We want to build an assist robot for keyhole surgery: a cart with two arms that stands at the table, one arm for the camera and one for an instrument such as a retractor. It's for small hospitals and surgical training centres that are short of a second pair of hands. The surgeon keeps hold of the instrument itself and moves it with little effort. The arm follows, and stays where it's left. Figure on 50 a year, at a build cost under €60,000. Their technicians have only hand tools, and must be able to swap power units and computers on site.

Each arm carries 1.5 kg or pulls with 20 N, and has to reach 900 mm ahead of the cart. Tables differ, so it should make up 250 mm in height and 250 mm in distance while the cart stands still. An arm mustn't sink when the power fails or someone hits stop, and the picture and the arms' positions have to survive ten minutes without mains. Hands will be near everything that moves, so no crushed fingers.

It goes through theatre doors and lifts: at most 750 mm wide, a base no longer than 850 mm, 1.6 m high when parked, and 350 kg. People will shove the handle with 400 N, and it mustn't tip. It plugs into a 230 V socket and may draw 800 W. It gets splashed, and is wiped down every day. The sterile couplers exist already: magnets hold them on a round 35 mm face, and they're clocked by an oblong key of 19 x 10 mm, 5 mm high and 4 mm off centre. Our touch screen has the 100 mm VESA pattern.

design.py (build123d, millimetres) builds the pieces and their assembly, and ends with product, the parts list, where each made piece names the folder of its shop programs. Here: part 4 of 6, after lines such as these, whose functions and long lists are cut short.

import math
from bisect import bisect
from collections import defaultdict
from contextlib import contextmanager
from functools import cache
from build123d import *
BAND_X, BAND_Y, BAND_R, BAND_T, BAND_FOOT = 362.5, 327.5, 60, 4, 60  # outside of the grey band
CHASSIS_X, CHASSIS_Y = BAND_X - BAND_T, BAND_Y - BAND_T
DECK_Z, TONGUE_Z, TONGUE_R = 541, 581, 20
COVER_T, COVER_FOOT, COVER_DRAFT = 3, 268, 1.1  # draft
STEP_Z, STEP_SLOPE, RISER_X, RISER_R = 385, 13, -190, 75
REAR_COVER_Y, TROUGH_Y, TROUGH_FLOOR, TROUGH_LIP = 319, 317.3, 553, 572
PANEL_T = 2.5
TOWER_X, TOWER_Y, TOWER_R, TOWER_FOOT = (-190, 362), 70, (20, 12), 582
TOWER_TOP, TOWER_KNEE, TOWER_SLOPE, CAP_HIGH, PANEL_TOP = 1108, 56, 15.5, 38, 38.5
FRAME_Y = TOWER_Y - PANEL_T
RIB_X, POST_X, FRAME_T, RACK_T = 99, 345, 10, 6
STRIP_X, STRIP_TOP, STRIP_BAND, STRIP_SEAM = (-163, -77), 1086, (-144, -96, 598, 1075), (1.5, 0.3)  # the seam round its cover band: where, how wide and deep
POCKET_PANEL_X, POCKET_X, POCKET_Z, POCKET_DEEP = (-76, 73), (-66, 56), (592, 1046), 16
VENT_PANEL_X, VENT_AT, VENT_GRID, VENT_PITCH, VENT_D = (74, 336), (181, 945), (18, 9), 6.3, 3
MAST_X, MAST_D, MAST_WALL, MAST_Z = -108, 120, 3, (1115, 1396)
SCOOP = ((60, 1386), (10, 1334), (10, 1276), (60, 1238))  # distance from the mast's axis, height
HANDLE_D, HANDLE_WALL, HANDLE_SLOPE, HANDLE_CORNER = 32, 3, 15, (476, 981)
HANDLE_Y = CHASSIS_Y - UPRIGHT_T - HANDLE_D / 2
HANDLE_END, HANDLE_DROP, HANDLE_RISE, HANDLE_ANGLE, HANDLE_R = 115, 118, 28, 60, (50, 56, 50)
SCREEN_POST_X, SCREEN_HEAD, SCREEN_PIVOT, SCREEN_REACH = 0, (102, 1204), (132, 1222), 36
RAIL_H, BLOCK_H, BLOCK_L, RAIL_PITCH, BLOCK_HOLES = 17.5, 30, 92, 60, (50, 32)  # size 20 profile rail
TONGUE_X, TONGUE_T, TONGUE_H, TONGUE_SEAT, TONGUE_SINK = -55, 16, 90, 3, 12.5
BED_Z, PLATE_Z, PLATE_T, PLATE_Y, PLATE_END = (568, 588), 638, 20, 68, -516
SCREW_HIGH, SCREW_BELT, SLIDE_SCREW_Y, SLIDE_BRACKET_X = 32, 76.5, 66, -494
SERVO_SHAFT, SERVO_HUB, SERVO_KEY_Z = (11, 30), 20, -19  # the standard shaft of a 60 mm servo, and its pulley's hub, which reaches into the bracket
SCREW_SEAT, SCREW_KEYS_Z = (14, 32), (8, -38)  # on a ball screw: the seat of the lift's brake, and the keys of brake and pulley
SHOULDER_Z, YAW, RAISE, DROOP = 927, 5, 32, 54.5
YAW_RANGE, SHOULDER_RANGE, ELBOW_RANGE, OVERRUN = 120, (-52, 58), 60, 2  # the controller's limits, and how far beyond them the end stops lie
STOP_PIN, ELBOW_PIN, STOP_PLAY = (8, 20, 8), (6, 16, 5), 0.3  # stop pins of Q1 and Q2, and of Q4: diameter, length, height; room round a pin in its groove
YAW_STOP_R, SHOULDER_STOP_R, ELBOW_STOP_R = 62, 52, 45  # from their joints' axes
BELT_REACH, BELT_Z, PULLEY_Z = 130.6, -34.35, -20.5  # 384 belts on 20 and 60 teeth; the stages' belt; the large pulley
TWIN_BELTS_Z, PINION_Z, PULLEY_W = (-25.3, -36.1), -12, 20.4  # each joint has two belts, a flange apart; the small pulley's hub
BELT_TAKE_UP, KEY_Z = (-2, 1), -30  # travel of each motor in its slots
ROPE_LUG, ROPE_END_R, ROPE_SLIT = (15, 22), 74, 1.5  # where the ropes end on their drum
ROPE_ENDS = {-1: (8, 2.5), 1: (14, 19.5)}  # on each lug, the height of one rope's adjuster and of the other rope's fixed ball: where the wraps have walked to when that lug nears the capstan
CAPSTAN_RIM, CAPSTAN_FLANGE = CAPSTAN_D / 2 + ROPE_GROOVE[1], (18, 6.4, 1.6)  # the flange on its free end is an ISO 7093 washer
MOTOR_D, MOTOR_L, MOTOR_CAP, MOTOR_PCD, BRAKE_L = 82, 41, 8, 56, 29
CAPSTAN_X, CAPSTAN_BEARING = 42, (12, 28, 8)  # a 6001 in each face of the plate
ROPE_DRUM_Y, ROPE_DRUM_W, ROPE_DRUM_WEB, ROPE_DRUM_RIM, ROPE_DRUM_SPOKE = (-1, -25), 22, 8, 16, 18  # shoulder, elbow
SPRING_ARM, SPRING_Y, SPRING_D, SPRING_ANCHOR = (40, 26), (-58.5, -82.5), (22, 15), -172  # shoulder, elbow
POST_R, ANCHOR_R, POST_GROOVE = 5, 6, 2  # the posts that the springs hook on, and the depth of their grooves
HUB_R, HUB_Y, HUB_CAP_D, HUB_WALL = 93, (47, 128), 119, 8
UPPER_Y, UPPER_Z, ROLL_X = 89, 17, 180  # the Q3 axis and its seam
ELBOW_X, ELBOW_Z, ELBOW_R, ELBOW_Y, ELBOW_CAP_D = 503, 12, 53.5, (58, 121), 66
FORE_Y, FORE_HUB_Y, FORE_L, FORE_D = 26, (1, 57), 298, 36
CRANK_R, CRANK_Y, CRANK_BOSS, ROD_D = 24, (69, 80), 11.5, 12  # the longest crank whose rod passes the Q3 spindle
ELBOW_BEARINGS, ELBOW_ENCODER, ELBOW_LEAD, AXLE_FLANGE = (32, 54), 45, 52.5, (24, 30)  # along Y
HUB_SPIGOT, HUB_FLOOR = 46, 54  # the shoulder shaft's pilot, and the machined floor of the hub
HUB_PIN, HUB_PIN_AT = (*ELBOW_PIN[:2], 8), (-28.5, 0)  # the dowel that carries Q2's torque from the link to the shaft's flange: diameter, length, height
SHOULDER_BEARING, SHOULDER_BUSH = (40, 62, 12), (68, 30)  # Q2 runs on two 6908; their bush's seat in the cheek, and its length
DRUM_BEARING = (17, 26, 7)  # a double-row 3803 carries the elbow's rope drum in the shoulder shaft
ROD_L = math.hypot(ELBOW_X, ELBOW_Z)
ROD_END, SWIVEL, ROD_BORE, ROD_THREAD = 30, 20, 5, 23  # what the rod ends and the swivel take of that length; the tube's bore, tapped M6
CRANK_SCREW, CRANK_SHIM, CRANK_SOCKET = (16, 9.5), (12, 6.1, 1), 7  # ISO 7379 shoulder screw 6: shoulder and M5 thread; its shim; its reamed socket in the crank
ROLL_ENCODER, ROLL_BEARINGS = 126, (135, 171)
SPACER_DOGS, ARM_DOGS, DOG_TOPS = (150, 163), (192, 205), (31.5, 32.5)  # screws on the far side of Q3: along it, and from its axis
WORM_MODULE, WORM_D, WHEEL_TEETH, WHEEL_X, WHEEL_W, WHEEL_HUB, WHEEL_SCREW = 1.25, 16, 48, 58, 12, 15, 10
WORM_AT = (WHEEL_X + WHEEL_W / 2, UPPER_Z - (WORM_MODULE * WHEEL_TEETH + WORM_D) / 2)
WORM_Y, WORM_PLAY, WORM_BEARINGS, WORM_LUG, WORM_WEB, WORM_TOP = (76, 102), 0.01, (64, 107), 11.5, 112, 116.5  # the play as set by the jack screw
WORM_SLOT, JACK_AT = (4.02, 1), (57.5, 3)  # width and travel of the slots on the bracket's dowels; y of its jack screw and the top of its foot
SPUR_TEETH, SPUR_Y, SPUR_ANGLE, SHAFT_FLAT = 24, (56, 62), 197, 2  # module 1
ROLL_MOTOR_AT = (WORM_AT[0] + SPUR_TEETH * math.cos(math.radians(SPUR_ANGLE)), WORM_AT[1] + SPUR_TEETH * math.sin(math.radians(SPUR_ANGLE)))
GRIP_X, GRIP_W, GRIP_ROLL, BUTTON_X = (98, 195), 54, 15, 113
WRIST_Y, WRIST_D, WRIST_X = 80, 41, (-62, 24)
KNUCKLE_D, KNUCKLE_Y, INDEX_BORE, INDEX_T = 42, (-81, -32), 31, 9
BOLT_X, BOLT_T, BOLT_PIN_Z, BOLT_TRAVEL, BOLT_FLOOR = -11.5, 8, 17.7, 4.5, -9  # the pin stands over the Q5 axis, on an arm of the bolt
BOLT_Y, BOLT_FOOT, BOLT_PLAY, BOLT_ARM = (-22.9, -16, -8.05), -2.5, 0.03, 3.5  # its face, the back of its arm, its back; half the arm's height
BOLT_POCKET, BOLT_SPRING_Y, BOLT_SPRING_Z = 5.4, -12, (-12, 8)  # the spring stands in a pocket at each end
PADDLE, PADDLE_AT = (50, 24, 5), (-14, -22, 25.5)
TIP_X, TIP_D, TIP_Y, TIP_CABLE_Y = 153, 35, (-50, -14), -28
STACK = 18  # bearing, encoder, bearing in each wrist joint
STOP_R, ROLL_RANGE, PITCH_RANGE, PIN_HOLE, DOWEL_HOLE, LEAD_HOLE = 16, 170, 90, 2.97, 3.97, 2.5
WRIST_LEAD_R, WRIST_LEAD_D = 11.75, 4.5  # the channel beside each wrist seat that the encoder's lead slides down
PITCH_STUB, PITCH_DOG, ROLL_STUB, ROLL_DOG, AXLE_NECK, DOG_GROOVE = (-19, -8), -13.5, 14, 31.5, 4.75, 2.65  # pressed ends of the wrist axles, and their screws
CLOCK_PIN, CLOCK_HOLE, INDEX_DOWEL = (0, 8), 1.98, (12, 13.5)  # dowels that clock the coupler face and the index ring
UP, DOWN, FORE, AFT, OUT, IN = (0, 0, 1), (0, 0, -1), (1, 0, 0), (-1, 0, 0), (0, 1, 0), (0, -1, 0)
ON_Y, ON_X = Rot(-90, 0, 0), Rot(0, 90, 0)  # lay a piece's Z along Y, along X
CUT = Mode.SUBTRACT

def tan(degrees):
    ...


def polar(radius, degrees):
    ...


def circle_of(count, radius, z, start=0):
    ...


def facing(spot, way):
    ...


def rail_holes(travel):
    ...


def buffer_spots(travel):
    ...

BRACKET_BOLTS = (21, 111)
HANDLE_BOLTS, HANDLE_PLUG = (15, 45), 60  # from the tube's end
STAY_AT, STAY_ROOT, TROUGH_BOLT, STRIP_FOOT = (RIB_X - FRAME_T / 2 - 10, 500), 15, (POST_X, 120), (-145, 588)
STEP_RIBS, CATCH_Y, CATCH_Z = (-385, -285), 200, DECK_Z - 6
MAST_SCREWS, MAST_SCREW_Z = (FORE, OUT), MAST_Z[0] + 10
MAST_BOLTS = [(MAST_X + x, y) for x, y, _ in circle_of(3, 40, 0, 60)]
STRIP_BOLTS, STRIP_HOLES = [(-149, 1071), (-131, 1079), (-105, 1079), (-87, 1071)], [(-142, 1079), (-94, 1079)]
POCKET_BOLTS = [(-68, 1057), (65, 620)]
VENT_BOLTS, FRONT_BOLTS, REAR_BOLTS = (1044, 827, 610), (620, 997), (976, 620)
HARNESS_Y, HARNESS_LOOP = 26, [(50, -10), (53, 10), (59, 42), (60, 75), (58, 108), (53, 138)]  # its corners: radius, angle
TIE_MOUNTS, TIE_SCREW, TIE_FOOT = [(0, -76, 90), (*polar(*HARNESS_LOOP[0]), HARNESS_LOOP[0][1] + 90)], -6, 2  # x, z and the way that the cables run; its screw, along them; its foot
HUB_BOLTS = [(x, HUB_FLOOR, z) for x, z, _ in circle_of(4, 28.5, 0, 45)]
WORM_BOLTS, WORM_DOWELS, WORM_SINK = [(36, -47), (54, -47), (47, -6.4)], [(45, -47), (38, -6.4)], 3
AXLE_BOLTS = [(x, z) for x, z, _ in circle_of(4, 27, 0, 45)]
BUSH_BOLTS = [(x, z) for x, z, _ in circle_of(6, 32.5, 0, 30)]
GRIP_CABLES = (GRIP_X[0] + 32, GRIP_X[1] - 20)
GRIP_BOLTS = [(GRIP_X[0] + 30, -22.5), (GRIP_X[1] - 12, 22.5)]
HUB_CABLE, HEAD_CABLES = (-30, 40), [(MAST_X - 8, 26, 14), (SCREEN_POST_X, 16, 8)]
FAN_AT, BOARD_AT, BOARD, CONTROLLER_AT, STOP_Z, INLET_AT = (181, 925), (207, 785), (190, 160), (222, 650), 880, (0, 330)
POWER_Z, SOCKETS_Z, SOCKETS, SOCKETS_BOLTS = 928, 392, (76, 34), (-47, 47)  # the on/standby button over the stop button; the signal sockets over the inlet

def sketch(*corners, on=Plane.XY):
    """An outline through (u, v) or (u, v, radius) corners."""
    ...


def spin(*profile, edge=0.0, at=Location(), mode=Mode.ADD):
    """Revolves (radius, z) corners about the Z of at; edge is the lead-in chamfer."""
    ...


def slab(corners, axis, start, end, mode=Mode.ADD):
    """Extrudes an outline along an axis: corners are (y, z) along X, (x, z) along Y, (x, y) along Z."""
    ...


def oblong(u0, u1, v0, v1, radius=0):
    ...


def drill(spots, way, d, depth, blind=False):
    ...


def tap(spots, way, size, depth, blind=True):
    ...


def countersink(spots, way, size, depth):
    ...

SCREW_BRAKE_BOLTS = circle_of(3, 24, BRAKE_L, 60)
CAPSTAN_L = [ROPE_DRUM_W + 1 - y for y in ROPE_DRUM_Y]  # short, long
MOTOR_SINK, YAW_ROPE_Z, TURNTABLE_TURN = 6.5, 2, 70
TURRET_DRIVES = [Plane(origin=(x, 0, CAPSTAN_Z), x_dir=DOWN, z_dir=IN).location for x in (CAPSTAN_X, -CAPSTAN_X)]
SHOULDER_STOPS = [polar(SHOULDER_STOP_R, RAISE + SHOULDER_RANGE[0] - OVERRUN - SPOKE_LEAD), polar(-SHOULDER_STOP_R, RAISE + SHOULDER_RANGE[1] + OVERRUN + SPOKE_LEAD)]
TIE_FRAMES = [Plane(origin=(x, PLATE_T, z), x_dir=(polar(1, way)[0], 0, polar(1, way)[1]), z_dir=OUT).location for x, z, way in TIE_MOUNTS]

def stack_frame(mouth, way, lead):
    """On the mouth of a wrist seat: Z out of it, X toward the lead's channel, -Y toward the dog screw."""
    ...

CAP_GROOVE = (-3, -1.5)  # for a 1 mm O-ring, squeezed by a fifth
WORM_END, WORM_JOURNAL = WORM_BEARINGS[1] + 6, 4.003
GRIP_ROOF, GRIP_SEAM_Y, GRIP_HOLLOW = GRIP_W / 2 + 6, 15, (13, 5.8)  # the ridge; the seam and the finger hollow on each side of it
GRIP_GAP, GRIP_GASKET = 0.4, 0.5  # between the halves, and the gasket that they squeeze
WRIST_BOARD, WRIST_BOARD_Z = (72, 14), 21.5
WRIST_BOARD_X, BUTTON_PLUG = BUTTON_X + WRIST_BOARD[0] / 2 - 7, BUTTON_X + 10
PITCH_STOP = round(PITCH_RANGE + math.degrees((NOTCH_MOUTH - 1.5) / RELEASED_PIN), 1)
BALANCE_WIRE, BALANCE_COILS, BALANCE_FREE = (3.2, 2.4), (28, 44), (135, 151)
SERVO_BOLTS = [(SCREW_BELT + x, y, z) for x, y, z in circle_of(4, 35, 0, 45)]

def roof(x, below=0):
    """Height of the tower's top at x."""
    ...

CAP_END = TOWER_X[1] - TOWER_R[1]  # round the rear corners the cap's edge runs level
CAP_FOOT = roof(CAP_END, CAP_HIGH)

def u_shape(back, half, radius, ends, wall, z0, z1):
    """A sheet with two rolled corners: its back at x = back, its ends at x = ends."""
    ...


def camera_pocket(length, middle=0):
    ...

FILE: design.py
@cache
def make_trough_hook():
    """Slides under the catch and holds the trough's front end down."""
    x, top, toe = RISER_X + COVER_T + 10.5, TROUGH_FLOOR - PANEL_T, CATCH_Z - 0.3
    with BuildPart() as hook:
        slab([(x - 7, toe - 5), (x + 6, toe - 5), (x + 6, top - 3), (x + 14, top - 3), (x + 14, top), (x - 6, top), (x - 6, top - 3), (x, top - 3), (x, toe), (x - 5, toe), (x - 7, toe - 1.5)], "Y", -20, 20)
    return hook.part


@cache
def trough_skin(wall, side):
    """The lid of the base under one stage."""
    inner, lip = TOWER_Y + 1, TROUGH_LIP - wall
    plan = [(RISER_X + wall, 50), (CHASSIS_X - wall, 50), (CHASSIS_X - wall, TROUGH_Y - wall, BAND_R - BAND_T - wall), (RISER_X + wall, TROUGH_Y - wall, RISER_R - wall)]
    section = [(40, 520), (330, 520), (330, lip), (306 + 0.47 * wall, lip, 5 - wall), (290 + 0.47 * wall, TROUGH_FLOOR - wall, 12 + wall), (inner + 18 - 0.7 * wall, TROUGH_FLOOR - wall, 8 + wall), (inner + 8 - 0.7 * wall, TONGUE_Z - 2 - wall, 5 - wall), (40, TONGUE_Z - 2 - wall)]
    with BuildPart() as skin:
        outline = sketch(*plan, on=Plane.XY.offset(DECK_Z))
        extrude(outline, 45, dir=UP, taper=COVER_DRAFT)
        extrude(outline, 8, dir=DOWN, taper=-COVER_DRAFT)
        slab(section, "X", -250, 400, Mode.INTERSECT)
        skirt = [e for f in skin.faces() if abs(f.normal_at().Z) < 0.03 and f.center().Y > 55 and f.center().Z > DECK_Z for e in f.edges()]
        fillet([e for e in skirt if min(v.Z for v in e.vertices()) > DECK_Z + 1 and e.center().Y > 50.9], 4 - wall)
        if side > 0:
            mirror(about=Plane.XZ, mode=Mode.REPLACE)
    return skin.part


def trough_scrap(side):
    y = TOWER_Y + 1
    return [(-side * y, TONGUE_Z), (-side * y, DECK_Z + 0.5, TONGUE_R - 0.5), (-side * (y + TONGUE_R + 4), DECK_Z + 0.5), (-side * (y + TONGUE_R + 4), DECK_Z - 12), (-side * (y - 14), DECK_Z - 12), (-side * (y - 14), TONGUE_Z)]


def trough(side):
    outside, inside = trough_skin(0, side), trough_skin(PANEL_T, side)
    with BuildPart() as lid:
        add(outside)
        add(inside, mode=CUT)
        slab(oblong(-250, 400, -side * (TOWER_Y + 1), -side * 340), "Z", DECK_Z, 600, Mode.INTERSECT)
        slab(trough_scrap(side), "X", RISER_X - 5, RISER_X + 8, CUT)
        drill([(TROUGH_BOLT[0], -side * TROUGH_BOLT[1], TROUGH_FLOOR)], UP, 4.5, PANEL_T)
    return lid.part


@cache
def make_left_trough():
    return trough(1)


@cache
def make_right_trough():
    return trough(-1)


FOOT_SEAL = [(0, 2), (0, 0), (-2, 0), (-2, -1.5), (3, -1.5), (7, -3.3), (8.5, -3.3), (8.5, -2.2), (1.5, 1), (0.5, 2)]


@cache
def make_foot_seal(side):
    """Stuck to the panels, it leads what runs down them over the joint and into the trough."""
    corner = Pos(TOWER_X[0] + TOWER_R[0], -side * (TOWER_Y - TOWER_R[0]), TOWER_FOOT)
    section = sketch(*[(-side * (TOWER_R[0] + u), v) for u, v in FOOT_SEAL], on=Plane(corner * Plane.YZ.location))
    with BuildPart() as seal:
        extrude(section, CAP_END - TOWER_X[0] - TOWER_R[0], dir=FORE)
        revolve(section, Axis(corner.position, (0, 0, -side)), 80)
        slab(oblong(-250, RISER_X + COVER_T + 1, -100, 100), "Z", 500, 600, CUT)  # cut off behind the front cover
        slab(oblong(VENT_PANEL_X[1] + 0.5, 400, -TOWER_Y, TOWER_Y), "Z", 500, 600, CUT)  # and beside the rear panel, which runs on down
    return seal.part


@cache
def make_tower_front():
    with BuildPart() as panel:
        u_shape(TOWER_X[0], TOWER_Y, TOWER_R[0], STRIP_X[0] - 1, PANEL_T, TOWER_FOOT, roof(0, PANEL_TOP))
        countersink([(TOWER_X[0], 0, z) for z in FRONT_BOLTS], AFT, 3, PANEL_T)
    return panel.part


@cache
def make_tower_rear():
    with BuildPart() as panel:
        u_shape(TOWER_X[1], TOWER_Y, TOWER_R[1], VENT_PANEL_X[1] + 1, PANEL_T, DECK_Z + 0.5, TOWER_TOP)
        slab([(300, roof(300, PANEL_TOP)), (CAP_END, CAP_FOOT - 0.5), (380, CAP_FOOT - 0.5), (380, 1120), (300, 1120)], "Y", -80, 80, CUT)
        drill([(POST_X, TOWER_Y, z) for z in REAR_BOLTS], OUT, 4.5, 2 * TOWER_Y)
        drill([(TOWER_X[1], 0, z) for z in (STOP_Z, POWER_Z)], FORE, 22.3, PANEL_T)  # stop and on/standby buttons
    return panel.part


@cache
def make_lift_strip():
    with BuildPart() as strip:
        slab(oblong(*STRIP_X, TOWER_FOOT, STRIP_TOP, 3), "Y", -PANEL_T / 2, PANEL_T / 2)
        drill([(x, PANEL_T / 2, z) for x, z in STRIP_BOLTS], OUT, 3.4, PANEL_T)
        drill([(x, PANEL_T / 2, z) for x, z in STRIP_HOLES], OUT, 2.5, PANEL_T)
        drill([(STRIP_FOOT[0], PANEL_T / 2, STRIP_FOOT[1])], OUT, 4.5, PANEL_T)
        (x0, x1, z0, z1), (wide, deep) = STRIP_BAND, STRIP_SEAM
        with BuildSketch(Plane.XZ.offset(PANEL_T / 2), Plane.XZ.offset(deep - PANEL_T / 2)):  # on both faces, so that it serves either side
            with Locations(((x0 + x1) / 2, (z0 + z1) / 2)):
                RectangleRounded(x1 - x0 + wide, z1 - z0 + wide, 2 + wide / 2)
                RectangleRounded(x1 - x0 - wide, z1 - z0 - wide, 2 - wide / 2, mode=CUT)
        extrude(amount=-deep, mode=CUT)
    return strip.part


@cache
def make_vent_panel():
    x0, x1 = VENT_PANEL_X
    with BuildPart() as panel:
        slab([(x0, TOWER_FOOT), (x1, TOWER_FOOT), (x1, roof(x1, PANEL_TOP)), (x0, roof(x0, PANEL_TOP))], "Y", -PANEL_T / 2, PANEL_T / 2)
        with BuildSketch(Plane.XZ):
            with Locations(VENT_AT), GridLocations(VENT_PITCH, VENT_PITCH, *VENT_GRID):
                Circle(VENT_D / 2)
        extrude(amount=PANEL_T, both=True, mode=CUT)
        drill([(RIB_X, PANEL_T / 2, z) for z in VENT_BOLTS], OUT, 4.5, PANEL_T)
    return panel.part


def pocket_form(wall, side):
    """The pocket as its tool stands on the panel's face; wall grows it to the inside of the tower."""
    (x0, x1), (z0, z1) = POCKET_X, POCKET_Z
    with BuildPart() as form:
        loft([sketch(*oblong(x0 + k - wall, x1 - k + wall, z0 + k - wall, z1 - k + wall, 8 - k + wall), on=Plane.XZ.offset(side * y)) for k, y in ((0, TOWER_Y), (1, TOWER_Y - POCKET_DEEP - wall))])
        fillet(form.edges().group_by(Axis.Y)[-1 if side > 0 else 0], 2.5 + wall)
    return form.part


TONGUE_SLOT = oblong(TONGUE_X - TONGUE_T / 2 - 1.5, TONGUE_X + TONGUE_T / 2 + 1.5, POCKET_Z[0] + 5, POCKET_Z[1] - 4, 3.5)


def pocket_panel(side):
    outside, inside = pocket_form(PANEL_T, side), pocket_form(0, side)
    with BuildPart() as panel:
        slab(oblong(*POCKET_PANEL_X, TOWER_FOOT, roof(POCKET_PANEL_X[1], PANEL_TOP)), "Y", -side * FRAME_Y - PANEL_T * (side > 0), -side * FRAME_Y + PANEL_T * (side < 0))
        add(outside)
        add(inside, mode=CUT)
        slab(TONGUE_SLOT, "Y", -80, 80, CUT)
        drill([(x, -side * TOWER_Y, z) for x, z in POCKET_BOLTS], (0, -side, 0), 4.5, PANEL_T)
    return panel.part


@cache
def make_left_pocket_panel():
    return pocket_panel(1)


@cache
def make_right_pocket_panel():
    return pocket_panel(-1)


@cache
def cap_skin(wall):
    grow = (TOWER_TOP - CAP_FOOT + 10) * tan(COVER_DRAFT) + 0.1 - wall
    with BuildPart() as skin:
        plan = [(x, y, TOWER_R[x > 0] + grow) for x, y, _ in oblong(TOWER_X[0] - grow, TOWER_X[1] + grow, -TOWER_Y - grow, TOWER_Y + grow)]
        extrude(sketch(*plan, on=Plane.XY.offset(CAP_FOOT - 10)), 150, dir=UP, taper=COVER_DRAFT)
        slab([(-250, 900), (400, 900), (400, roof(400, wall * 1.04)), (TOWER_KNEE - 0.14 * wall, TOWER_TOP - wall, 40 - wall), (-250, TOWER_TOP - wall)], "Y", -90, 90, Mode.INTERSECT)
        fillet([e for e in skin.edges() if e.center().Z > CAP_FOOT and abs((e.tangent_at(0.5)).Z) < 0.9 and not (abs(e.center().Y) < 1 and 0 < e.center().X < 100)], 4 - wall)
    return skin.part


def cap_scrap():
    a, b, low = STRIP_X[0] - 2, STRIP_X[1] + 2, roof(0, CAP_HIGH)
    return [(-215, CAP_FOOT - 15), (-215, low), (a, low), (a, STRIP_TOP + 2, 5.5), (b, STRIP_TOP + 2, 5.5), (b, low), (TOWER_KNEE, low), (CAP_END, CAP_FOOT), (390, CAP_FOOT), (390, CAP_FOOT - 15)]


@cache
def make_tower_cap():
    outside, inside = cap_skin(0), cap_skin(PANEL_T)
    with BuildPart() as cap:
        add(outside)
        add(inside, mode=CUT)
        slab(cap_scrap(), "Y", -90, 90, CUT)
        drill([(x, y, TOWER_TOP) for x, y in MAST_BOLTS], UP, 6.6, PANEL_T)
        drill([(SCREEN_POST_X, 0, TOWER_TOP)], UP, 11, PANEL_T)
        for x, y, d in HEAD_CABLES:
            drill([(x, y, TOWER_TOP)], UP, d, PANEL_T)
    return cap.part


def handle_corners():
    """The left half of the handle's centre line: (x, y, z) in its own plane."""
    turn = HANDLE_R[1] / tan((90 - HANDLE_ANGLE) / 2)
    tip = HANDLE_DROP - HANDLE_R[1] + turn
    return [(-HANDLE_END, -HANDLE_Y, 0), (0, -HANDLE_Y, 0), (0, -HANDLE_Y, -tip), (0, -HANDLE_Y + (tip + HANDLE_RISE) / tan(HANDLE_ANGLE), HANDLE_RISE)]


def handle_paths():
    """Centre lines of a side arm and of the bow, which are welded end to end: one bender can't hold bends so close."""
    end, corner, *bow = map(Vector, handle_corners())
    seam = corner - Vector(0, 0, (HANDLE_DROP + HANDLE_R[0] - HANDLE_R[1]) / 2)
    left = [seam, *bow]
    return ([p + Vector(0, HANDLE_Y, 0) for p in (end, corner, seam)], HANDLE_R[:1]), (left + [Vector(p.X, -p.Y, p.Z) for p in left[::-1]], HANDLE_R[1:] + HANDLE_R[:0:-1])


def handle_tube(corners, radii):
    with BuildPart() as tube:
        with BuildLine() as path:
            FilletPolyline(*corners, radius=list(radii))
        with BuildSketch(Plane(origin=corners[0], x_dir=OUT, z_dir=corners[1] - corners[0])):
            Circle(HANDLE_D / 2)
            Circle(HANDLE_D / 2 - HANDLE_WALL, mode=CUT)
        sweep(path=path.line)
    return tube.part


@cache
def make_handle_arm():
    tube = handle_tube(*handle_paths()[0])
    with BuildPart() as arm:
        add(tube)
        drill([(x - HANDLE_END, HANDLE_D / 2, 0) for x in HANDLE_BOLTS], OUT, 5.5, HANDLE_D)
    return arm.part


PLUG_R = HANDLE_D / 2 - HANDLE_WALL - 0.2


@cache
def make_handle_plug():
    """Shuts the tube's end and takes the handle's screws."""
    with BuildPart() as plug:
        spin((0, -HANDLE_PLUG), (PLUG_R, -HANDLE_PLUG), (PLUG_R, 0), (HANDLE_D / 2, 0), (HANDLE_D / 2, 2), (0, 2), edge=0.8)
        tap([(0, PLUG_R, -x) for x in HANDLE_BOLTS], OUT, 5, 2 * PLUG_R, blind=False)
    return plug.part


@cache
def make_handle_bow():
    return handle_tube(*handle_paths()[1])


# ======== Mast, about its own axis ========
MAST_BORE = MAST_D - 2 * MAST_WALL


def scoop(side, deeper=0):
    (x0, z0), (x1, z1), (_, z2), (_, z3) = SCOOP
    over = 40
    return [(side * (x0 + over), z0 + over * (z0 - z1) / (x0 - x1) + 1.4 * deeper), (side * (x1 - deeper), z1 + 0.4 * deeper, 10.5), (side * (x1 - deeper), z2 - 0.5 * deeper, 10.5), (side * (x0 + over), z3 - over * (z2 - z3) / (x0 - x1) - 1.3 * deeper)]


def mast_screw(way, radius=MAST_D / 2):
    return radius * way[0], radius * way[1], MAST_SCREW_Z


@cache
def make_mast_foot():
    with BuildPart() as foot:
        spin((0, TOWER_TOP), (54, TOWER_TOP), (54, MAST_Z[0] - 1), (MAST_D / 2 - 1, MAST_Z[0] - 1), (MAST_D / 2 - 1, MAST_Z[0]), (MAST_BORE / 2 - 0.05, MAST_Z[0]), (MAST_BORE / 2 - 0.05, MAST_Z[0] + 20), (50, MAST_Z[0] + 20), (50, TOWER_TOP + 10), (0, TOWER_TOP + 10), edge=0.4)
        drill([(x - MAST_X, y, TOWER_TOP + 10) for x, y in MAST_BOLTS], UP, 6.6, 10)
        drill([(HEAD_CABLES[0][0] - MAST_X, HEAD_CABLES[0][1], TOWER_TOP + 10)], UP, HEAD_CABLES[0][2], 10)
        for way in MAST_SCREWS:
            tap([mast_screw(way, MAST_BORE / 2)], way, 3, 8, blind=False)
    return foot.part


@cache
def make_mast_tube():
    with BuildPart() as tube:
        spin((MAST_BORE / 2, MAST_Z[0]), (MAST_D / 2, MAST_Z[0]), (MAST_D / 2, MAST_Z[1]), (MAST_BORE / 2, MAST_Z[1]))
        for side in (-1, 1):
            slab(scoop(side), "Y", -70, 70, CUT)
        for way in MAST_SCREWS:
            countersink([mast_screw(way)], way, 3, MAST_WALL + 1)
    return tube.part


UPPER_SLANT = math.degrees(math.atan2(SCOOP[0][1] - SCOOP[1][1], SCOOP[0][0] - SCOOP[1][0]))
LOWER_SLANT = math.degrees(math.atan2(SCOOP[2][1] - SCOOP[3][1], SCOOP[3][0] - SCOOP[2][0]))
CAMERA = Pos(1 - SCOOP[1][0], 0, SCOOP[1][1] + 0.4) * Rot(0, UPPER_SLANT, 0) * Pos(-23, 0, 0) * Rot(180, 0, 90)
DOCK = Pos(1 - SCOOP[2][0], 0, SCOOP[2][1] - 0.5) * Rot(0, -LOWER_SLANT, 0) * Pos(-42, 0, 0)


@cache
def make_mast_core():
    """Fills the mast behind the scoops, and holds the depth camera in the upper slant."""
    rim, foot, top = MAST_BORE / 2 - 0.1, SCOOP[3][1] - 10, MAST_Z[1] - 4
    with BuildPart() as core:
        spin((0, foot), (rim, foot), (rim, top), (0, top), edge=0.5)
        for side in (-1, 1):
            slab(scoop(side, 1), "Y", -70, 70, CUT)
            for y in (-27, 27):  # a field for each arm
                slab(oblong(y - 19, y + 19, 1285, 1325, 5), "X", side * 8.4 - (side < 0), side * 8.4 + (side > 0), CUT)
        extrude(sketch(*camera_pocket(70), on=Plane(CAMERA * Pos(0, 0, 1))), -21, mode=CUT)
        drill([(0, 0, top)], UP, 11, top - foot)  # cables
    return core.part

@cache
def make_coupler_dock():
    with BuildPart() as dock:
        slab([(-15, -20, 14), (10, -20, 4), (10, 20, 4), (-15, 20, 14)], "Z", 0, 3)
        slab([(-11, -15, 12), (10, -15, 3), (10, 15, 3), (-11, 15, 12)], "Z", 3, 5)
        slab([(-14, -19, 14), (10, -19, 4), (10, 19, 4), (-14, 19, 14)], "Z", 5, 8)
    return dock.part


@cache
def make_light_ring():
    with BuildPart() as ring:
        spin((48, -4), (MAST_BORE / 2 - 0.05, -4), (MAST_BORE / 2 - 0.05, 0), (MAST_D / 2, 0), (MAST_D / 2, 6), (48, 6), edge=0.4)
    return ring.part


@cache
def make_mast_lid():
    with BuildPart() as lid:
        spin((0, -2), (47.95, -2), (47.95, 0), (MAST_D / 2, 0), (MAST_D / 2, 4), (0, 4), edge=0.5)
    return lid.part


# ======== Where the copies lie, what they move with, and the order in which they go in ========
PLACES, BODIES, STANDARD = defaultdict(list), defaultdict(list), {}
JOINS, JOINTS, STOPS, LOOPS, COUPLES, SPRINGS, BENDS, DRIVES, TOOLS, CABLES, ORDER = ([] for _ in range(11))
BENCH = {"frame": Location(), "body": "cart", "steps": ORDER, "arm": ""}
FLIP = Rot(180, 0, 0)
BEARINGS = {"7198": (8, 19, 6), "6900": (10, 22, 6), "6901": (12, 24, 6), "6001": CAPSTAN_BEARING, "3803": DRUM_BEARING, "6203": (17, 40, 12), "6004": (20, 42, 12), "6204": (20, 47, 14),
            "6908": SHOULDER_BEARING, "6808X": (40, 52, 7), "6816": (80, 100, 10)}
SNAP_RINGS = {"Wrist": (11.5, 14.2, 1), "Roll": (38.8, 43.4, 1.5)}
ENCODERS = {"Motor": (10, 37, 6), "Base": (76, 100, 6), "Shoulder": (44, 70, 6), "Roll": (40, 50, 7), "Elbow": (20, 38, 6), "Wrist": (12, 20, 5)}
GROMMETS = {"Motor": (7, 4.4, 5.5), "Hub": (14, 11.5, 8), "Forearm": (10, 7.5, 3), "Elbow": (LEAD_HOLE, 1.7, 6.5), "Tongue": (12, 9.5, 8)}
SCREWS = {"Cap": "ISO4762", "Button": "ISO7380", "Sunk": "ISO10642", "Set": "ISO4026"}


@contextmanager
def within(frame=Location(), body=None, **more):
    before = dict(BENCH)
    BENCH.update(frame=before["frame"] * frame, body=body or before["body"], **more)
    yield
    BENCH.update(before)


def spot(point=(0, 0, 0)):
    return [round(v, 4) for v in (BENCH["frame"] * Pos(point)).position]


def heading(way):
    return [round(a - b, 6) for a, b in zip((BENCH["frame"] * Pos(way)).position, BENCH["frame"].position)]


def named(body):
    return body if body == "cart" else f"{BENCH['arm']} {body}".strip()


def step(copies, way=None, travel=60, **more):
    """way: the direction that it comes from, or a list of moves from its place outward."""
    entry = {"path": [heading(move) for move in way]} if isinstance(way, list) else {"from": heading(way), "travel": travel} if way else {}
    BENCH["steps"].append({"put": copies, **entry, **more})


@contextmanager
def group(name, way, travel=200, **more):
    """What is built aside, and then goes in as one."""
    steps, label = [], f"{named(name)} {len(JOINTS)}"
    with within(steps=steps):
        yield
    BENCH["steps"].append({"group": label, "steps": steps})
    step([f"@{label}"], way, travel, **more)


def copy(name, place=Location(), body=None, **joins):
    PLACES[name].append(BENCH["frame"] * place)
    label = f"{name}-{len(PLACES[name])}"
    BODIES[named(body or BENCH["body"])].append(label)
    for kind, others in joins.items():
        JOINS.extend([label, other, "glue" if "encoder" in other else kind] for other in ([others] if isinstance(others, str) else others) if other)
    return label


def put(name, place=Location(), way=None, travel=60, body=None, **joins):
    label = copy(name, place, body, **joins)
    step([label], way, travel)
    return label


def screws(kind, size, length, spots, way, travel=0, **more):
    name = f"{kind} screw M{size}x{length}"
    STANDARD[name] = {"bought": f"{SCREWS[kind]} M{size}x{length}", "finish": "stainless steel"}
    labels = [copy(name, facing(point, way)) for point in spots]
    step(labels, way, travel or length + 3, **more)
    return labels


def rings(name, place, way, housing, shaft_body, shaft=None, travel=30, slip=False):
    """A bearing or an encoder: its outer ring goes into housing, bonded if it is a slip fit; gives the inner ring."""
    hold = "glue" if "encoder" in name else "press"
    pair = [copy(f"{name} outer ring", place, **{"glue" if slip else hold: housing}), copy(f"{name} inner ring", place, shaft_body, **{hold: [shaft]})]
    step(pair, way, travel)
    return pair[1]


def rings_on_shaft(name, place, way, shaft, outer_body, travel):
    """A bearing or an encoder that goes onto its shaft first; gives the outer ring."""
    pair = [copy(f"{name} outer ring", place, outer_body), copy(f"{name} inner ring", place, **{"glue" if "encoder" in name else "press": shaft})]
    step(pair, way, travel)
    return pair[0]


def bond(housing, *outer_rings):
    JOINS.extend([ring, housing, "glue"] for ring in outer_rings)


def joint(name, on, at, axis, span=None, kind="hinge", **more):
    JOINTS.append({"name": named(name), "type": kind, "on": named(on), "moves": named(name), "at": spot(at), "axis": heading(axis), **({"range": list(span)} if span else {}), **more})


def couple(follows, drive, between, **more):
    COUPLES.append({"follows": named(follows), "drive": named(drive), "between": between, **more})


def drive(name, by, rated, peak, speed, brake=True, **more):
    DRIVES.append({"joint": named(name), "by": by, "rated": rated, "peak": peak, "speed": speed, "brake": brake, **more})


def stop(name, at, *between):
    STOPS.append({"joint": named(name), "at": at, "between": list(between)})


def press_stop(pin, place, way, piece):
    """Pressed into the face at place, until it stands at its height."""
    d, length, high = pin
    return put(f"Dowel {d}x{length}", facing(place, way) * Pos(0, 0, high - length), way, length, press=piece)


def end_stops(name, span, *pairs):
    for at, pair in zip((span[0] - OVERRUN, span[1] + OVERRUN), pairs):
        stop(name, at, *pair)


def pulley(name, place, way, body, long=7.5):
    """Its keyway lies on +X of the frame, and the set screw that keeps it from sliding on -X."""
    bore, length = {"Pulley 20": (8, 4), "Pulley 24": (10, 4), "Pulley 60": (10, 8), "Servo pulley": (SERVO_SHAFT[0], 4)}[name]
    with within(place * Rot(0, 0, 180), body):
        wheel = put(name, way=way, travel=long + 25)
        screws("Set", 4, length, [(bore / 2 + length, 0, long - 3.75)], FORE)
    return wheel


def key(name, floor, z, body, way=FORE, travel=10):
    """In a keyseat on +X of a shaft along Z."""
    put(name, Plane(origin=(floor, 0, z), x_dir=UP, z_dir=FORE).location, way, travel, body)


def lead(*points, d=1.5):
    """The thin cable of a brake or an encoder, as far as the harness."""
    cable(d, (BENCH["body"], BENCH["frame"], *points))


def rope_adjusters(foot):
    for side, (z, _) in ROPE_ENDS.items():
        put("Rope adjuster", Plane(origin=(side * ROPE_LUG[0], -ROPE_END_R, foot + z), x_dir=(0, 0, -side), z_dir=(-side, 0, 0)).location, [(-side * 8.2, 0, 0), (0, -20, 0)])


def joint_cover(name, place, link):
    with within(place), group(name.lower(), UP, 15):
        cap = put(name)
        step([copy(f"{name} ring", Pos(0, 0, sum(CAP_GROOVE) / 2), press=[cap, link])], in_place="opened")


def wound(name, place):
    label = copy(name, place)
    step([label], in_place="wound")
    return label


def motor_module(rotor, brake):
    with group("motor", UP, 45):
        housing = put("Motor housing")
        front = rings("Bearing 6900", Pos(0, 0, 1), UP, housing, rotor, travel=45)
        put("Motor grommet", facing((-MOTOR_D / 2, 0, 35), FORE), AFT, 10, glue=housing)
        stator = put("Motor stator", Pos(0, 0, 13.5), UP, 40, glue=housing)
        with group("rotor", UP, 90):
            shaft = put("Motor shaft", body=rotor, press=front)
            magnets = put("Motor rotor", Pos(0, 0, 13.5), UP, 50, rotor, glue=shaft)
        with group("motor cap", UP, 30):
            cap = put("Motor cap", Pos(0, 0, MOTOR_L))
            rings("Bearing 6900", Pos(0, 0, MOTOR_L - 1.5), DOWN, cap, rotor, shaft)
            rings("Motor encoder", Pos(0, 0, MOTOR_L - 7.5), DOWN, cap, rotor, shaft)
        top = MOTOR_L + MOTOR_CAP
        key("Key 2x8", 2.8, top + 5, rotor, travel=50)
        screws("Cap", 3, 16, circle_of(3, 38, top), UP)
        step([copy(f"{brake} body", Pos(0, 0, top) * Rot(0, 0, 60)), copy(f"{brake} disc", Pos(0, 0, top), rotor)], UP, 20)
        screws("Cap", 3, 35, circle_of(3, 24, top + BRAKE_L, 60), UP)
        key("Key 2x8", 2.8, KEY_Z, rotor)
        pinion = pulley("Pulley 20", Pos(0, 0, PINION_Z) * FLIP, UP, rotor)
    screws("Button", 4, 20, circle_of(4, MOTOR_PCD / 2, MOTOR_SINK - PLATE_T, 45), DOWN)
    lead((-MOTOR_D / 2 - 4, 0, 37), (-MOTOR_D / 2 - 4, 0, top + 15), (-28, 0, top + 15))
    return [stator, magnets], pinion


def capstan_drive(name, plate, kind, turn=0):
    """Motor, belts and capstan of one joint, in the drive's frame."""
    capstan, rotor = f"{name} capstan", f"{name} rotor"
    joint(capstan, BENCH["body"], (0, 0, 0), UP)
    joint(rotor, BENCH["body"], (BELT_REACH, 0, 0), UP)
    with within(Pos(BELT_REACH, 0, 0) * Rot(0, 0, turn)):
        motor, pinion = motor_module(rotor, "Elbow brake" if name == "elbow" else "Brake")
    near = rings("Bearing 6001", Pos(0, 0, -CAPSTAN_BEARING[2]), UP, plate, capstan)
    shaft = put(f"{kind} capstan", way=UP, travel=45, body=capstan, press=near)
    rings("Bearing 6001", Pos(0, 0, -PLATE_T), DOWN, plate, capstan, shaft)
    with within(Pos(0, 0, CAPSTAN_L[kind == "Long"]), capstan):
        put("Capstan flange", way=UP, travel=10)
        screws("Button", 6, 10, [(0, 0, CAPSTAN_FLANGE[2])], UP)
    key("Key 3x12", 3.2, KEY_Z, capstan)
    couple(rotor, capstan, [pinion, pulley("Pulley 60", Pos(0, 0, PULLEY_Z) * FLIP, UP, capstan, PULLEY_W / 2 + 3.75)], belt=wound("Joint belt", Location()))
    return shaft, motor


def screw_stage(name, moving, side, nut_z, nut_way, nut_body):
    """Bracket, servo, belt and ball screw of a stage, in the screw's frame; gives the nut."""
    screw, rotor, lie = f"{name} screw", f"{name} rotor", Location() if side > 0 else Pos(0, 0, -PLATE_T) * FLIP
    joint(screw, BENCH["body"], (0, 0, 0), UP)
    joint(rotor, BENCH["body"], (SCREW_BELT, 0, 0), UP)
    with group(f"{name} drive", (0, -side, 0), 100):
        bracket = put("Screw bracket", lie)
        near = rings("Bearing 6001", Pos(0, 0, -8), UP, bracket, screw)
        if name == "lift":  # the stage's 370 N turn the screw with 0.25 N m; this brake holds four times that without belt or motor
            step([copy("Screw brake body"), copy("Screw brake disc", body=screw)], UP, 20)
            screws("Cap", 3, 35, SCREW_BRAKE_BOLTS, UP)
            lead((28, 0, 20), (SCREW_BELT - 30, 0, 20), d=3)
        with group(f"{name} screw", UP, 85):
            pair = [copy(f"{name.title()} ball screw", body=screw, press=near), copy(f"{name.title()} ball nut", Pos(0, 0, nut_z), nut_body)]
            step(pair)
            if name == "lift":
                key("Key 5x12", SCREW_SEAT[0] / 2 - 3, SCREW_KEYS_Z[0], screw)
        rings("Bearing 6001", Pos(0, 0, -PLATE_T), DOWN, bracket, screw, pair[0], travel=40)
        put("Lock nut", Pos(0, 0, -PLATE_T - 6), DOWN, 35, screw)
        key("Key 3x12", 3.2, SCREW_KEYS_Z[1], screw)
        with within(Pos(SCREW_BELT, 0, 0) * Rot(0, 0, 180)):
            with group(f"{name} servo", UP, 55):
                motor = [copy("Servo motor"), copy("Servo shaft", body=rotor)]
                step(motor)
                key("Key 4x16", SERVO_SHAFT[0] / 2 - 2.5, SERVO_KEY_Z, rotor)
                pinion = pulley("Servo pulley", Pos(0, 0, BELT_Z + SERVO_HUB + 6.35) * FLIP, UP, rotor, SERVO_HUB)
        screws("Button", 4, 30, [(x, y, -PLATE_T) for x, y, _ in SERVO_BOLTS], DOWN)
        wheel = pulley("Pulley 24", Pos(0, 0, BELT_Z - 13.85), DOWN, screw)
        couple(rotor, screw, [pinion, wheel], belt=wound("Stage belt", Pos(0, 0, BELT_Z)))
    with within(lie):
        screws("Cap", 6, 45 if name == "lift" else 50, [(x, 26 - SCREW_HIGH, -PLATE_T / 2) for x in BRACKET_BOLTS], IN)
    couple(screw, name, pair, ratio=nut_way * 72, unit=True)
    # 0.64 N m on a lead of 5, 85% efficient. It moves only while a key on the screen is held; the servo's torque limit stops it when the force leaves
    # the stage's weight and friction by 100 N, and a lift creeps at 10 mm/s over the last 60 of each end, where it stops within 1 mm of a contact.
    drive(name, motor, 680, 1400, 50)
    return pair[1]


def rail(name, travel, block_body, length, buffers):
    """A rail in its own frame; the block is pushed aside for the screws under it."""
    pair = [copy("Rail"), copy("Rail block", body=block_body)]
    step(pair, UP)
    for hidden in (False, True):
        spots = [(x, 0, RAIL_H - 8.5) for x in rail_holes(travel) if (abs(x) < BLOCK_L / 2 + 5) == hidden]
        screws("Cap", 5, length, spots, UP, **({"aside": {pair[1]: heading((180, 0, 0))}} if hidden else {}))
    if buffers:
        for x, end in zip(buffer_spots(travel), (0, travel)):
            stop(name, end, pair[1], put("Buffer", Pos(x, 0, 0), UP, 40))
    return pair[1]


def wrist_stack(axle, outer_body):
    """Bearing, spacer with encoder, bearing and snap ring onto an axle, in the seat's frame; gives the outer rings."""
    first = rings_on_shaft("Bearing 6901", Pos(0, 0, -6), DOWN, axle, outer_body, 30)
    spacer = put("Wrist spacer", Pos(0, 0, -12), DOWN, 30, outer_body)
    bond(spacer, rings_on_shaft("Wrist encoder", Pos(0, 0, -11.5), DOWN, axle, outer_body, 30))
    second = rings_on_shaft("Bearing 6901", Pos(0, 0, -STACK), DOWN, axle, outer_body, 30)
    put("Wrist snap ring", Pos(0, 0, -STACK - 1.05), DOWN, 15)
    return first, second


def wrist_dog(place, way, link):
    """Set with threadlocker."""
    put("Wrist dog screw", facing(place, way), way, 20, glue=link)


def lock_stack(frame, housing, outer_rings, *way_on):
    """The dog screw into the spacer, and the encoder's flat lead down its channel."""
    bond(housing, *outer_rings)
    with within(frame):
        wrist_dog((0, -16.1, -STACK / 2), IN, housing)
        lead((9, 0, -STACK / 2), *way_on, d=0.4)


def wrist(link, ring):
    """Q5, Q6 and Q7, in the wrist's frame. Each axle gets its bearings on the bench, slides into its seat and is locked there."""
    joint("wrist pitch", "forearm", (0, 0, 0), OUT, (-PITCH_STOP, PITCH_STOP), after={named("release"): BOLT_TRAVEL})
    pitch = JOINTS[-1]
    joint("release", "wrist pitch", (BOLT_X, 0, 0), DOWN, (0, BOLT_TRAVEL), "slide")
    joint("wrist roll", "wrist pitch", (0, 0, 0), FORE, (-ROLL_RANGE, ROLL_RANGE), holds_by="hand")
    joint("coupler", "wrist roll", (TIP_X, 0, 0), OUT, holds_by="hand")
    q5, q6, q7 = stack_frame((0, KNUCKLE_Y[1] + 3, 0), OUT, AFT), stack_frame((WRIST_X[1], 0, 0), FORE, OUT), stack_frame((TIP_X, TIP_Y[1], 0), OUT, AFT)
    channel = WRIST_LEAD_R + 1.3
    with group("wrist", OUT, 60), within(body="wrist pitch"):
        housing = put("Wrist housing")
        axle = put("Pitch axle", ON_Y, IN, 20, press=housing)
        wrist_dog((0, PITCH_DOG, -AXLE_NECK - 6), DOWN, housing)
        foot = (BOLT_X, BOLT_SPRING_Y, BOLT_SPRING_Z[0])
        SPRINGS.append({"copy": put("Bolt spring", Pos(foot), UP, 35), "from": [named("wrist pitch"), spot(foot)], "to": [named("release"), spot((*foot[:2], BOLT_SPRING_Z[1]))]})
        with group("bolt", UP, 30), within(body="release"):
            bolt = put("Index bolt")
            pin = put("Dowel 3x12", Pos(0, BOLT_Y[1] - 12, BOLT_PIN_Z) * ON_Y, IN, 15, press=bolt)
            paddle = put("Paddle", Pos(PADDLE_AT), UP, 15, glue=bolt)
        with within(q5):
            pitch_rings = wrist_stack(axle, "forearm")
        with group("stem", FORE, 30), within(body="wrist roll"):
            stem = put("Wrist stem")
            roll_axle = put("Roll axle", ON_X, AFT, 20, press=stem)
            wrist_dog((ROLL_DOG, 0, AXLE_NECK + 6), UP, stem)
            stop_pin = put("Dowel 3x8", Pos(WRIST_X[1] - 2, -STOP_R, 0) * ON_X, AFT, 12, press=stem)
            with within(q6):
                roll_rings = wrist_stack(roll_axle, "wrist pitch")
            with within(Pos(TIP_X, TIP_Y[0] + 6, 0) * ON_Y):
                put("Hall switch", way=UP, travel=40, glue=stem)
                for y in (-0.5, 0, 0.5):  # supply, return and signal
                    lead((-3.5, y, 2), (-8.5, y, 2), (-8.5, y, 9), (-13, y, 9), (-13, y, TIP_CABLE_Y - TIP_Y[0] - 6), d=0.4)
            with group("coupler", OUT, 35), within(body="coupler"):
                with within(Pos(TIP_X, TIP_Y[1], 0) * ON_Y * Rot(0, 0, -DROOP)):
                    shaft = put("Coupler shaft")
                    put("Dowel 2x6", Pos(*CLOCK_PIN, 0.5), UP, 10, press=shaft)
                    face = put("Coupler face", way=UP, travel=20, press=shaft)
                    screws("Sunk", 3, 12, [(0, 0, 10)], UP)
                    TOOLS.append({"on": face, "at": spot((0, 0, 10)), "payload_kg": 1.5})
                with within(q7):
                    tip_rings = wrist_stack(shaft, "wrist roll")
            lock_stack(q7, stem, tip_rings, (channel, 0, -STACK / 2), (channel, 0, -STACK + 3))
        lock_stack(q6, housing, roll_rings, (channel, 0, -STACK / 2), (channel, 0, -STACK - 1.4), (8, 0, -STACK - 1.4))
    lock_stack(q5, link, pitch_rings, (channel, 0, -STACK / 2), (channel, 0, -STACK - 7))
    pitch["holds_by"] = [pin, ring]
    stop("release", 0, pin, ring)
    stop("release", BOLT_TRAVEL, paddle, ring)
    for way in (-1, 1):
        stop("wrist pitch", way * PITCH_STOP, pin, ring)
        stop("wrist roll", way * ROLL_RANGE, stop_pin, housing)


GRIP = Pos(0, FORE_Y, 0) * Rot(-GRIP_ROLL, 0, 0)


def forearm(upper_arm, bush, near_ring):
    """In the forearm's frame."""
    link = put("Forearm")
    pair = press_stop(ELBOW_PIN, (-ELBOW_STOP_R, FORE_HUB_Y[1], 0), OUT, link), upper_arm
    end_stops("forearm", (-ELBOW_RANGE, ELBOW_RANGE), pair, pair)
    with group("elbow axle", IN, 95), within(ON_Y):
        axle = put("Elbow axle", Rot(0, 0, 180), glue=near_ring)
        put("Elbow grommet", facing((3.2, 0, ELBOW_LEAD), FORE), FORE, 10, glue=axle)
        bond(bush, *[rings_on_shaft(name, Pos(0, 0, y), UP, axle, "arm roll", 60) for name, y in (("Bearing 6004", ELBOW_BEARINGS[0]), ("Elbow encoder", ELBOW_ENCODER))])
    screws("Cap", 4, 16, [(x, AXLE_FLANGE[0], z) for x, z in AXLE_BOLTS], IN)
    lead((13, ELBOW_ENCODER + 5.5, 0), (13, ELBOW_LEAD, 0), (0, ELBOW_LEAD, 0), d=0.5)
    joint_cover("Elbow cap", facing((0, FORE_HUB_Y[0], 0), IN), link)
    step([copy("Forearm grommet", facing((x, FORE_Y, FORE_D / 2 - 1.2), DOWN), glue=link) for x in GRIP_CABLES], UP, 10)
    with within(GRIP):
        with group("grip", UP, 50):
            top = put("Grip top")
            put("Grip button", Pos(BUTTON_X, 0, GRIP_ROOF), UP, 15, glue=top)
            put("Wrist board", Pos(WRIST_BOARD_X, 0, WRIST_BOARD_Z), DOWN, 30, glue=top)
        step([copy("Grip gasket", Pos(0, 0, -GRIP_GAP / 2) * turn) for turn in (Location(), FLIP)], DOWN, 30)
        put("Grip bottom", way=DOWN, clamp=link)
        JOINS.append([top, link, "clamp"])
        step([copy("Grip screw", facing((x, y, -3), DOWN)) for x, y in GRIP_BOLTS], DOWN, 40)
    with within(Pos(FORE_L, WRIST_Y, 0)):
        put("Dowel 3x8", Pos(INDEX_DOWEL[0], KNUCKLE_Y[1] - 5, -INDEX_DOWEL[1]) * ON_Y, OUT, 15, press=link)
        wrist(link, put("Index ring", Pos(0, KNUCKLE_Y[1], 0) * ON_Y, OUT, 15, glue=link))


def crank():
    """Key, crank and circlip on a shaft along Y; the crank points along -X."""
    with within(ON_Y * Rot(0, 0, 180)):
        key("Key 5x10", 4.5, sum(CRANK_Y) / 2, None, [(5, 0, 0), (0, 0, 80)])
        put("Crank", way=UP, travel=70)
        put("Circlip", Pos(0, 0, CRANK_Y[1] + 0.05) * Rot(0, 0, -90), UP)


PITCH = Rot(0, RAISE + DROOP, 0)  # from the upper arm to the forearm
CRANK_PIN = (PITCH * Pos(-CRANK_R, UPPER_Y, 0)).position


def push_rod():
    """In the shoulder link's frame; the swivel lets Q3 turn its far end."""
    swing = {"tilt": [-10, 10], "lean": [-10, 10], "turn": [-90, 90]}
    joint("push rod", "elbow drum", CRANK_PIN, OUT, kind="ball", range=swing)
    joint("rod eye", "forearm", CRANK_PIN + Vector(ELBOW_X, 0, ELBOW_Z), OUT, kind="ball", range=swing)
    with within(Pos(CRANK_PIN) * Rot(0, -math.degrees(math.atan2(ELBOW_Z, ELBOW_X)), 0), "push rod"):
        at, far = facing((ROD_L - ROD_END, 0, 0), AFT), Pos(ROD_L, 0, 0) * ON_Y * Rot(0, 0, 180)
        for x in (4, 12):  # the two ends of the swivel's journal
            LOOPS.append({"between": [named("push rod"), named("rod eye")], "at": spot((ROD_L - ROD_END - x, 0, 0)), "axis": heading(FORE)})
        with group("push rod", AFT, 340):
            tube = put("Push rod", Pos(ROD_END, 0, 0) * ON_X)
            put("Rod stud", Pos(ROD_END - 11, 0, 0) * ON_X, AFT, 25)
            step([copy("Rod end eye", ON_Y), copy("Rod end ball", ON_Y, "elbow drum")], AFT, 15)
            step([copy("Swivel body", at), copy("Swivel stud", at, "rod eye")], FORE, 25)
            step([copy("Rod end eye", far, "rod eye"), copy("Rod end ball", far, "forearm")], FORE, 15)


def crank_pin(centre):
    """Through a rod end's ball; its shoulder stands 6 deep in the crank, so that no thread is bent."""
    with within(facing(centre + Vector(0, 4.5, 0), OUT)):
        put("Crank shim", way=UP, travel=10)
        put("Crank screw", Pos(0, 0, CRANK_SHIM[2]), UP, 30)


def roll_drive(link):
    """Q3 in the shoulder link's frame; gives the spindle."""
    (wx, wz), (mx, mz), axis = WORM_AT, ROLL_MOTOR_AT, Pos(0, UPPER_Y, UPPER_Z) * ON_X
    joint("arm roll", "shoulder", (0, UPPER_Y, UPPER_Z), FORE, (-45, 45))
    joint("worm", "shoulder", (wx, 0, wz), OUT)
    joint("roll rotor", "shoulder", (mx, 0, mz), OUT)
    with within(axis):
        encoder = rings("Roll encoder", Pos(0, 0, ROLL_ENCODER), UP, link, "arm roll", travel=60)
        lead((0, 22.5, ROLL_ENCODER), (0, 22.5, 90), (-20, 27, 40), (-21, 21, 20))
        with group("spindle", UP, 145), within(body="arm roll"):
            spindle = put("Roll spindle", glue=encoder)
            bond(link, rings_on_shaft("Bearing 6808X", Pos(0, 0, ROLL_BEARINGS[1]), DOWN, spindle, "shoulder", 140))
            put("Roll spacer", way=DOWN, travel=130, body="shoulder")
            bond(link, rings_on_shaft("Bearing 6808X", Pos(0, 0, ROLL_BEARINGS[0]), DOWN, spindle, "shoulder", 105))
            put("Roll snap ring", Pos(0, 0, ROLL_BEARINGS[0] - 1.55), DOWN, 95)
        step([copy("Dog screw", facing((0, -DOG_TOPS[0], x), IN), glue=link) for x in SPACER_DOGS], IN, 15)  # set with threadlocker
        wheel = put("Worm wheel", Pos(0, 0, WHEEL_X), [(0, 0, -56), (0, 90, 0)], body="arm roll", glue=spindle)
        put("Dog screw", facing((0, 25, WHEEL_X - WHEEL_SCREW), OUT), OUT, 12, "arm roll")
    with group("worm drive", [(0, 0, -0.5), (-3, 0, -3), (-4, 1.2, 0), (-30, 0, 0), (-13, 0, 28), (0, 90, 0)]):  # it rises into the wheel's throat from below
        bracket = put("Worm bracket")
        with within(Pos(wx, 0, wz) * ON_Y):
            worm = put("Worm", Rot(0, 0, -90), UP, 68, "worm", press=rings("Bearing 7198", Pos(0, 0, WORM_BEARINGS[0]), UP, bracket, "worm", travel=60, slip=True))
            rings("Bearing 7198", Pos(0, 0, WORM_BEARINGS[1]), UP, bracket, "worm", worm, slip=True)
            put("Worm nut", Pos(0, 0, WORM_END), UP, 10)
            gear = put("Spur gear", Pos(0, 0, SPUR_Y[0]) * Rot(0, 0, -SPUR_ANGLE), DOWN, 15, "worm", press=worm)
        with within(Pos(mx, 0, mz) * ON_Y):
            meshed = Pos(0, 0, SPUR_Y[0]) * Rot(0, 0, 180 / SPUR_TEETH - SPUR_ANGLE)
            motor = [copy("Roll motor", Pos(0, 0, 70)), copy("Roll motor shaft", meshed, "roll rotor")]
            step(motor, UP, 60)
            screws("Cap", 2, 8, [(0, y, 65.5) for y in (-7, 7)], DOWN)
            pinion = put("Motor pinion", meshed, DOWN, 15, "roll rotor", glue=motor[1])
    step([copy("Dowel 4x12", Pos(x, HUB_FLOOR - 6.5, z) * ON_Y, press=link) for x, z in WORM_DOWELS], IN, 15)
    screws("Set", 3, 6, [(WORM_DOWELS[1][0], JACK_AT[0], WORM_DOWELS[1][1] + 8)], UP)  # the jack screw: a quarter turn takes up 0.09 of play
    screws("Button", 5, 12, [(x, HUB_Y[0] + WORM_SINK, z) for x, z in WORM_BOLTS], IN)
    couple("worm", "arm roll", [worm, wheel], ratio=-WHEEL_TEETH)
    couple("roll rotor", "worm", [pinion, gear], ratio=-1)
    drive("arm roll", motor, 12, 20, 10, brake=False)  # the worm locks itself; 0.6 N m x 48, 42% efficient
    return spindle


def links():
    """From the shoulder link to the tip, in the shoulder link's frame."""
    with group("shoulder link", OUT, 60):
        link = put("Shoulder link")
        put("Hub grommet", facing((HUB_CABLE[0], HUB_Y[0], HUB_CABLE[1]), OUT), IN, 12, glue=link)
        spindle = roll_drive(link)
    screws("Cap", 5, 16, HUB_BOLTS, OUT)
    with within(PITCH, "elbow drum"):
        crank()
    elbow = Pos(ELBOW_X, 0, ELBOW_Z)
    joint("forearm", "arm roll", elbow.position, IN, (-ELBOW_RANGE, ELBOW_RANGE))
    with group("upper arm", FORE, 240), within(body="arm roll"):
        with within(elbow):
            arm = put("Upper arm", Rot(0, 180, 0), glue=spindle)
            with group("elbow bush", IN, 30), within(ON_Y):
                bush = put("Elbow bush")
                near_ring = rings("Bearing 6204", Pos(0, 0, ELBOW_BEARINGS[1]), UP, bush, "forearm")
            screws("Sunk", 4, 10, [(x, ELBOW_Y[0], z) for x, z in BUSH_BOLTS], IN)
            with within(PITCH, "forearm"):
                with group("forearm", IN, 60):
                    forearm(arm, bush, near_ring)
                crank()
        push_rod()
        with within(body="forearm"):
            crank_pin(elbow.position + CRANK_PIN)
        joint_cover("Elbow cap", facing((ELBOW_X, ELBOW_Y[1], ELBOW_Z), OUT), arm)
    step([copy("Dog screw", facing((x, UPPER_Y - DOG_TOPS[1], UPPER_Z), IN), "arm roll") for x in ARM_DOGS], IN, 15)
    with within(body="elbow drum"):
        crank_pin(CRANK_PIN)
    joint_cover("Shoulder cap", facing((0, HUB_Y[1], 0), OUT), link)


def balance_ends(k):
    """Anchor and pin of the shoulder's (0) or the elbow's (1) spring in the turret's frame; its hooks end just beyond them."""
    x, z = polar(-SPRING_ARM[k], (RAISE, -DROOP)[k])
    pin, anchor = Vector(x, SPRING_Y[k], z), Vector(0, SPRING_Y[k], SPRING_ANCHOR)
    along, sunk = (pin - anchor).normalized(), POST_GROOVE - BALANCE_WIRE[k] / 2
    return anchor - along * (ANCHOR_R - sunk), pin + along * (POST_R - sunk)


def balance_length(k):
    low, high = balance_ends(k)
    return (high - low).length


# Rated and peak N m, degrees a second: 1.25 N m x 3 x 9.95, 93% efficient; the drive limits Q1 and Q2 to 4.7 A and Q4 to 2 A.
# With the springs, weight and payload leave 15 N m to Q2 and 7 N m to Q4. The brakes hold 39 N m at Q1 and Q2, and 24 N m at Q4.
# A hand can overcome drive and brake, so each of the three has an end stop just beyond each of the controller's limits.
# Belts and ropes are both doubled. At 4.7 A each belt pulls 105 N of its 180; one alone holds the brake's whole torque (136 N), and the loaded arm asks 50 N of it.
# The drive compares the motor's encoder with the joint's: a lost belt or rope doubles its wind-up under the arm's weight, and bars the next start.
# At 55 N m each of a drum's two ropes carries 340 N of its 1.8 kN, and one alone holds the arm.
ROPE_DRIVE, ELBOW_DRIVE = (34.5, 55, 90), (15, 24, 90)

def turret():
    """The cheek with Q2 and the drives of Q2 and Q4, in the turret's frame."""
    cheek, arm = put("Cheek"), Rot(0, -RAISE, 0)
    pins = [press_stop(STOP_PIN, (x, 0, z), IN, cheek) for x, z in SHOULDER_STOPS]
    for frame in TIE_FRAMES:
        with within(frame):
            put("Tie mount", way=UP, travel=15)
            screws("Button", 3, 8, [(TIE_SCREW, 0, TIE_FOOT)], UP)
    joint("shoulder", "base yaw", (0, 0, 0), IN, SHOULDER_RANGE)
    joint("elbow drum", "base yaw", (0, 0, 0), IN)
    motors = []
    for frame, name, kind in zip(TURRET_DRIVES, ("shoulder", "elbow"), ("Short", "Long")):
        with within(frame):
            motors.append(capstan_drive(name, cheek, kind))
    with within(ON_Y):
        bush = put("Shoulder bush", way=UP, travel=30, glue=cheek)
        near = rings("Bearing 6908", Pos(0, 0, SHOULDER_BUSH[1] - SHOULDER_BEARING[2]), UP, bush, "shoulder", slip=True)
        encoder = rings("Shoulder encoder", Pos(0, 0, 30), UP, bush, "shoulder")
    lead((25, 33, -25), (31, 33, -31), (27, HARNESS_Y, -37))
    with within(arm * ON_Y, "shoulder"):
        with group("shoulder shaft", UP, 50):
            shaft = put("Shoulder shaft", press=[near, encoder])
            press_stop(HUB_PIN, (HUB_PIN_AT[0], -HUB_PIN_AT[1], HUB_Y[0]), UP, shaft)
        with within(body="base yaw"):
            rings("Bearing 6908", Location(), DOWN, bush, "shoulder", shaft, slip=True)
        seats = [rings(name, Pos(0, 0, z), way, shaft, "elbow drum") for name, z, way in (("Bearing 3803", -3, DOWN), ("Bearing 6203", 56, UP))]
    drums = []
    for k, (body, frame) in enumerate((("shoulder", arm), ("elbow drum", arm * PITCH))):
        with within(body=body):
            if k:
                shaft = put("Elbow drive shaft", frame * ON_Y * Rot(0, 0, 180), IN, 100, press=seats)
            with within(frame * Plane(origin=(0, ROPE_DRUM_Y[k], 0), x_dir=AFT, z_dir=IN).location):
                with group(f"{body} wheel", UP, 25):
                    drums.append(put("Rope drum"))
                    rope_adjusters(0)
                step([copy("Dowel 4x12", Pos(point), press=shaft) for point in circle_of(2, 16.5, ROPE_DRUM_WEB - 12, 90)], UP, 15)
                screws("Cap", 4, (16, 12)[k], circle_of(4, 16.5, ROPE_DRUM_WEB, 45), UP)
                put("Spring post", Pos(SPRING_ARM[k], 0, ROPE_DRUM_WEB), UP, 20)
    for k, (name, body) in enumerate((("shoulder", "shoulder"), ("elbow", "elbow drum"))):
        capstan, motor = motors[k]
        rope = wound("Rope", Plane(origin=(0, ROPE_DRUM_Y[k] - ROPE_DRUM_W / 2, 0), x_dir=TURRET_DRIVES[k].position, z_dir=IN).location)
        couple(f"{name} capstan", body, [capstan, drums[k]], belt=rope, crossed=True)
    end_stops("shoulder", SHOULDER_RANGE, *[(pin, drums[0]) for pin in pins])
    drive("shoulder", motors[0][1], *ROPE_DRIVE)
    drive("forearm", motors[1][1], *ELBOW_DRIVE, **{"with": named("shoulder")})
    put("Spring anchor", facing((0, 0, SPRING_ANCHOR), IN), IN, 25)
    for k, (name, body) in enumerate((("Shoulder spring", "shoulder"), ("Elbow spring", "elbow drum"))):
        low, high = balance_ends(k)
        SPRINGS.append({"copy": put(name, Plane(origin=low, x_dir=(high - low).cross(Vector(OUT)), z_dir=high - low).location, IN, 50), "from": [named("base yaw"), spot(low)], "to": [named(body), spot(high)]})
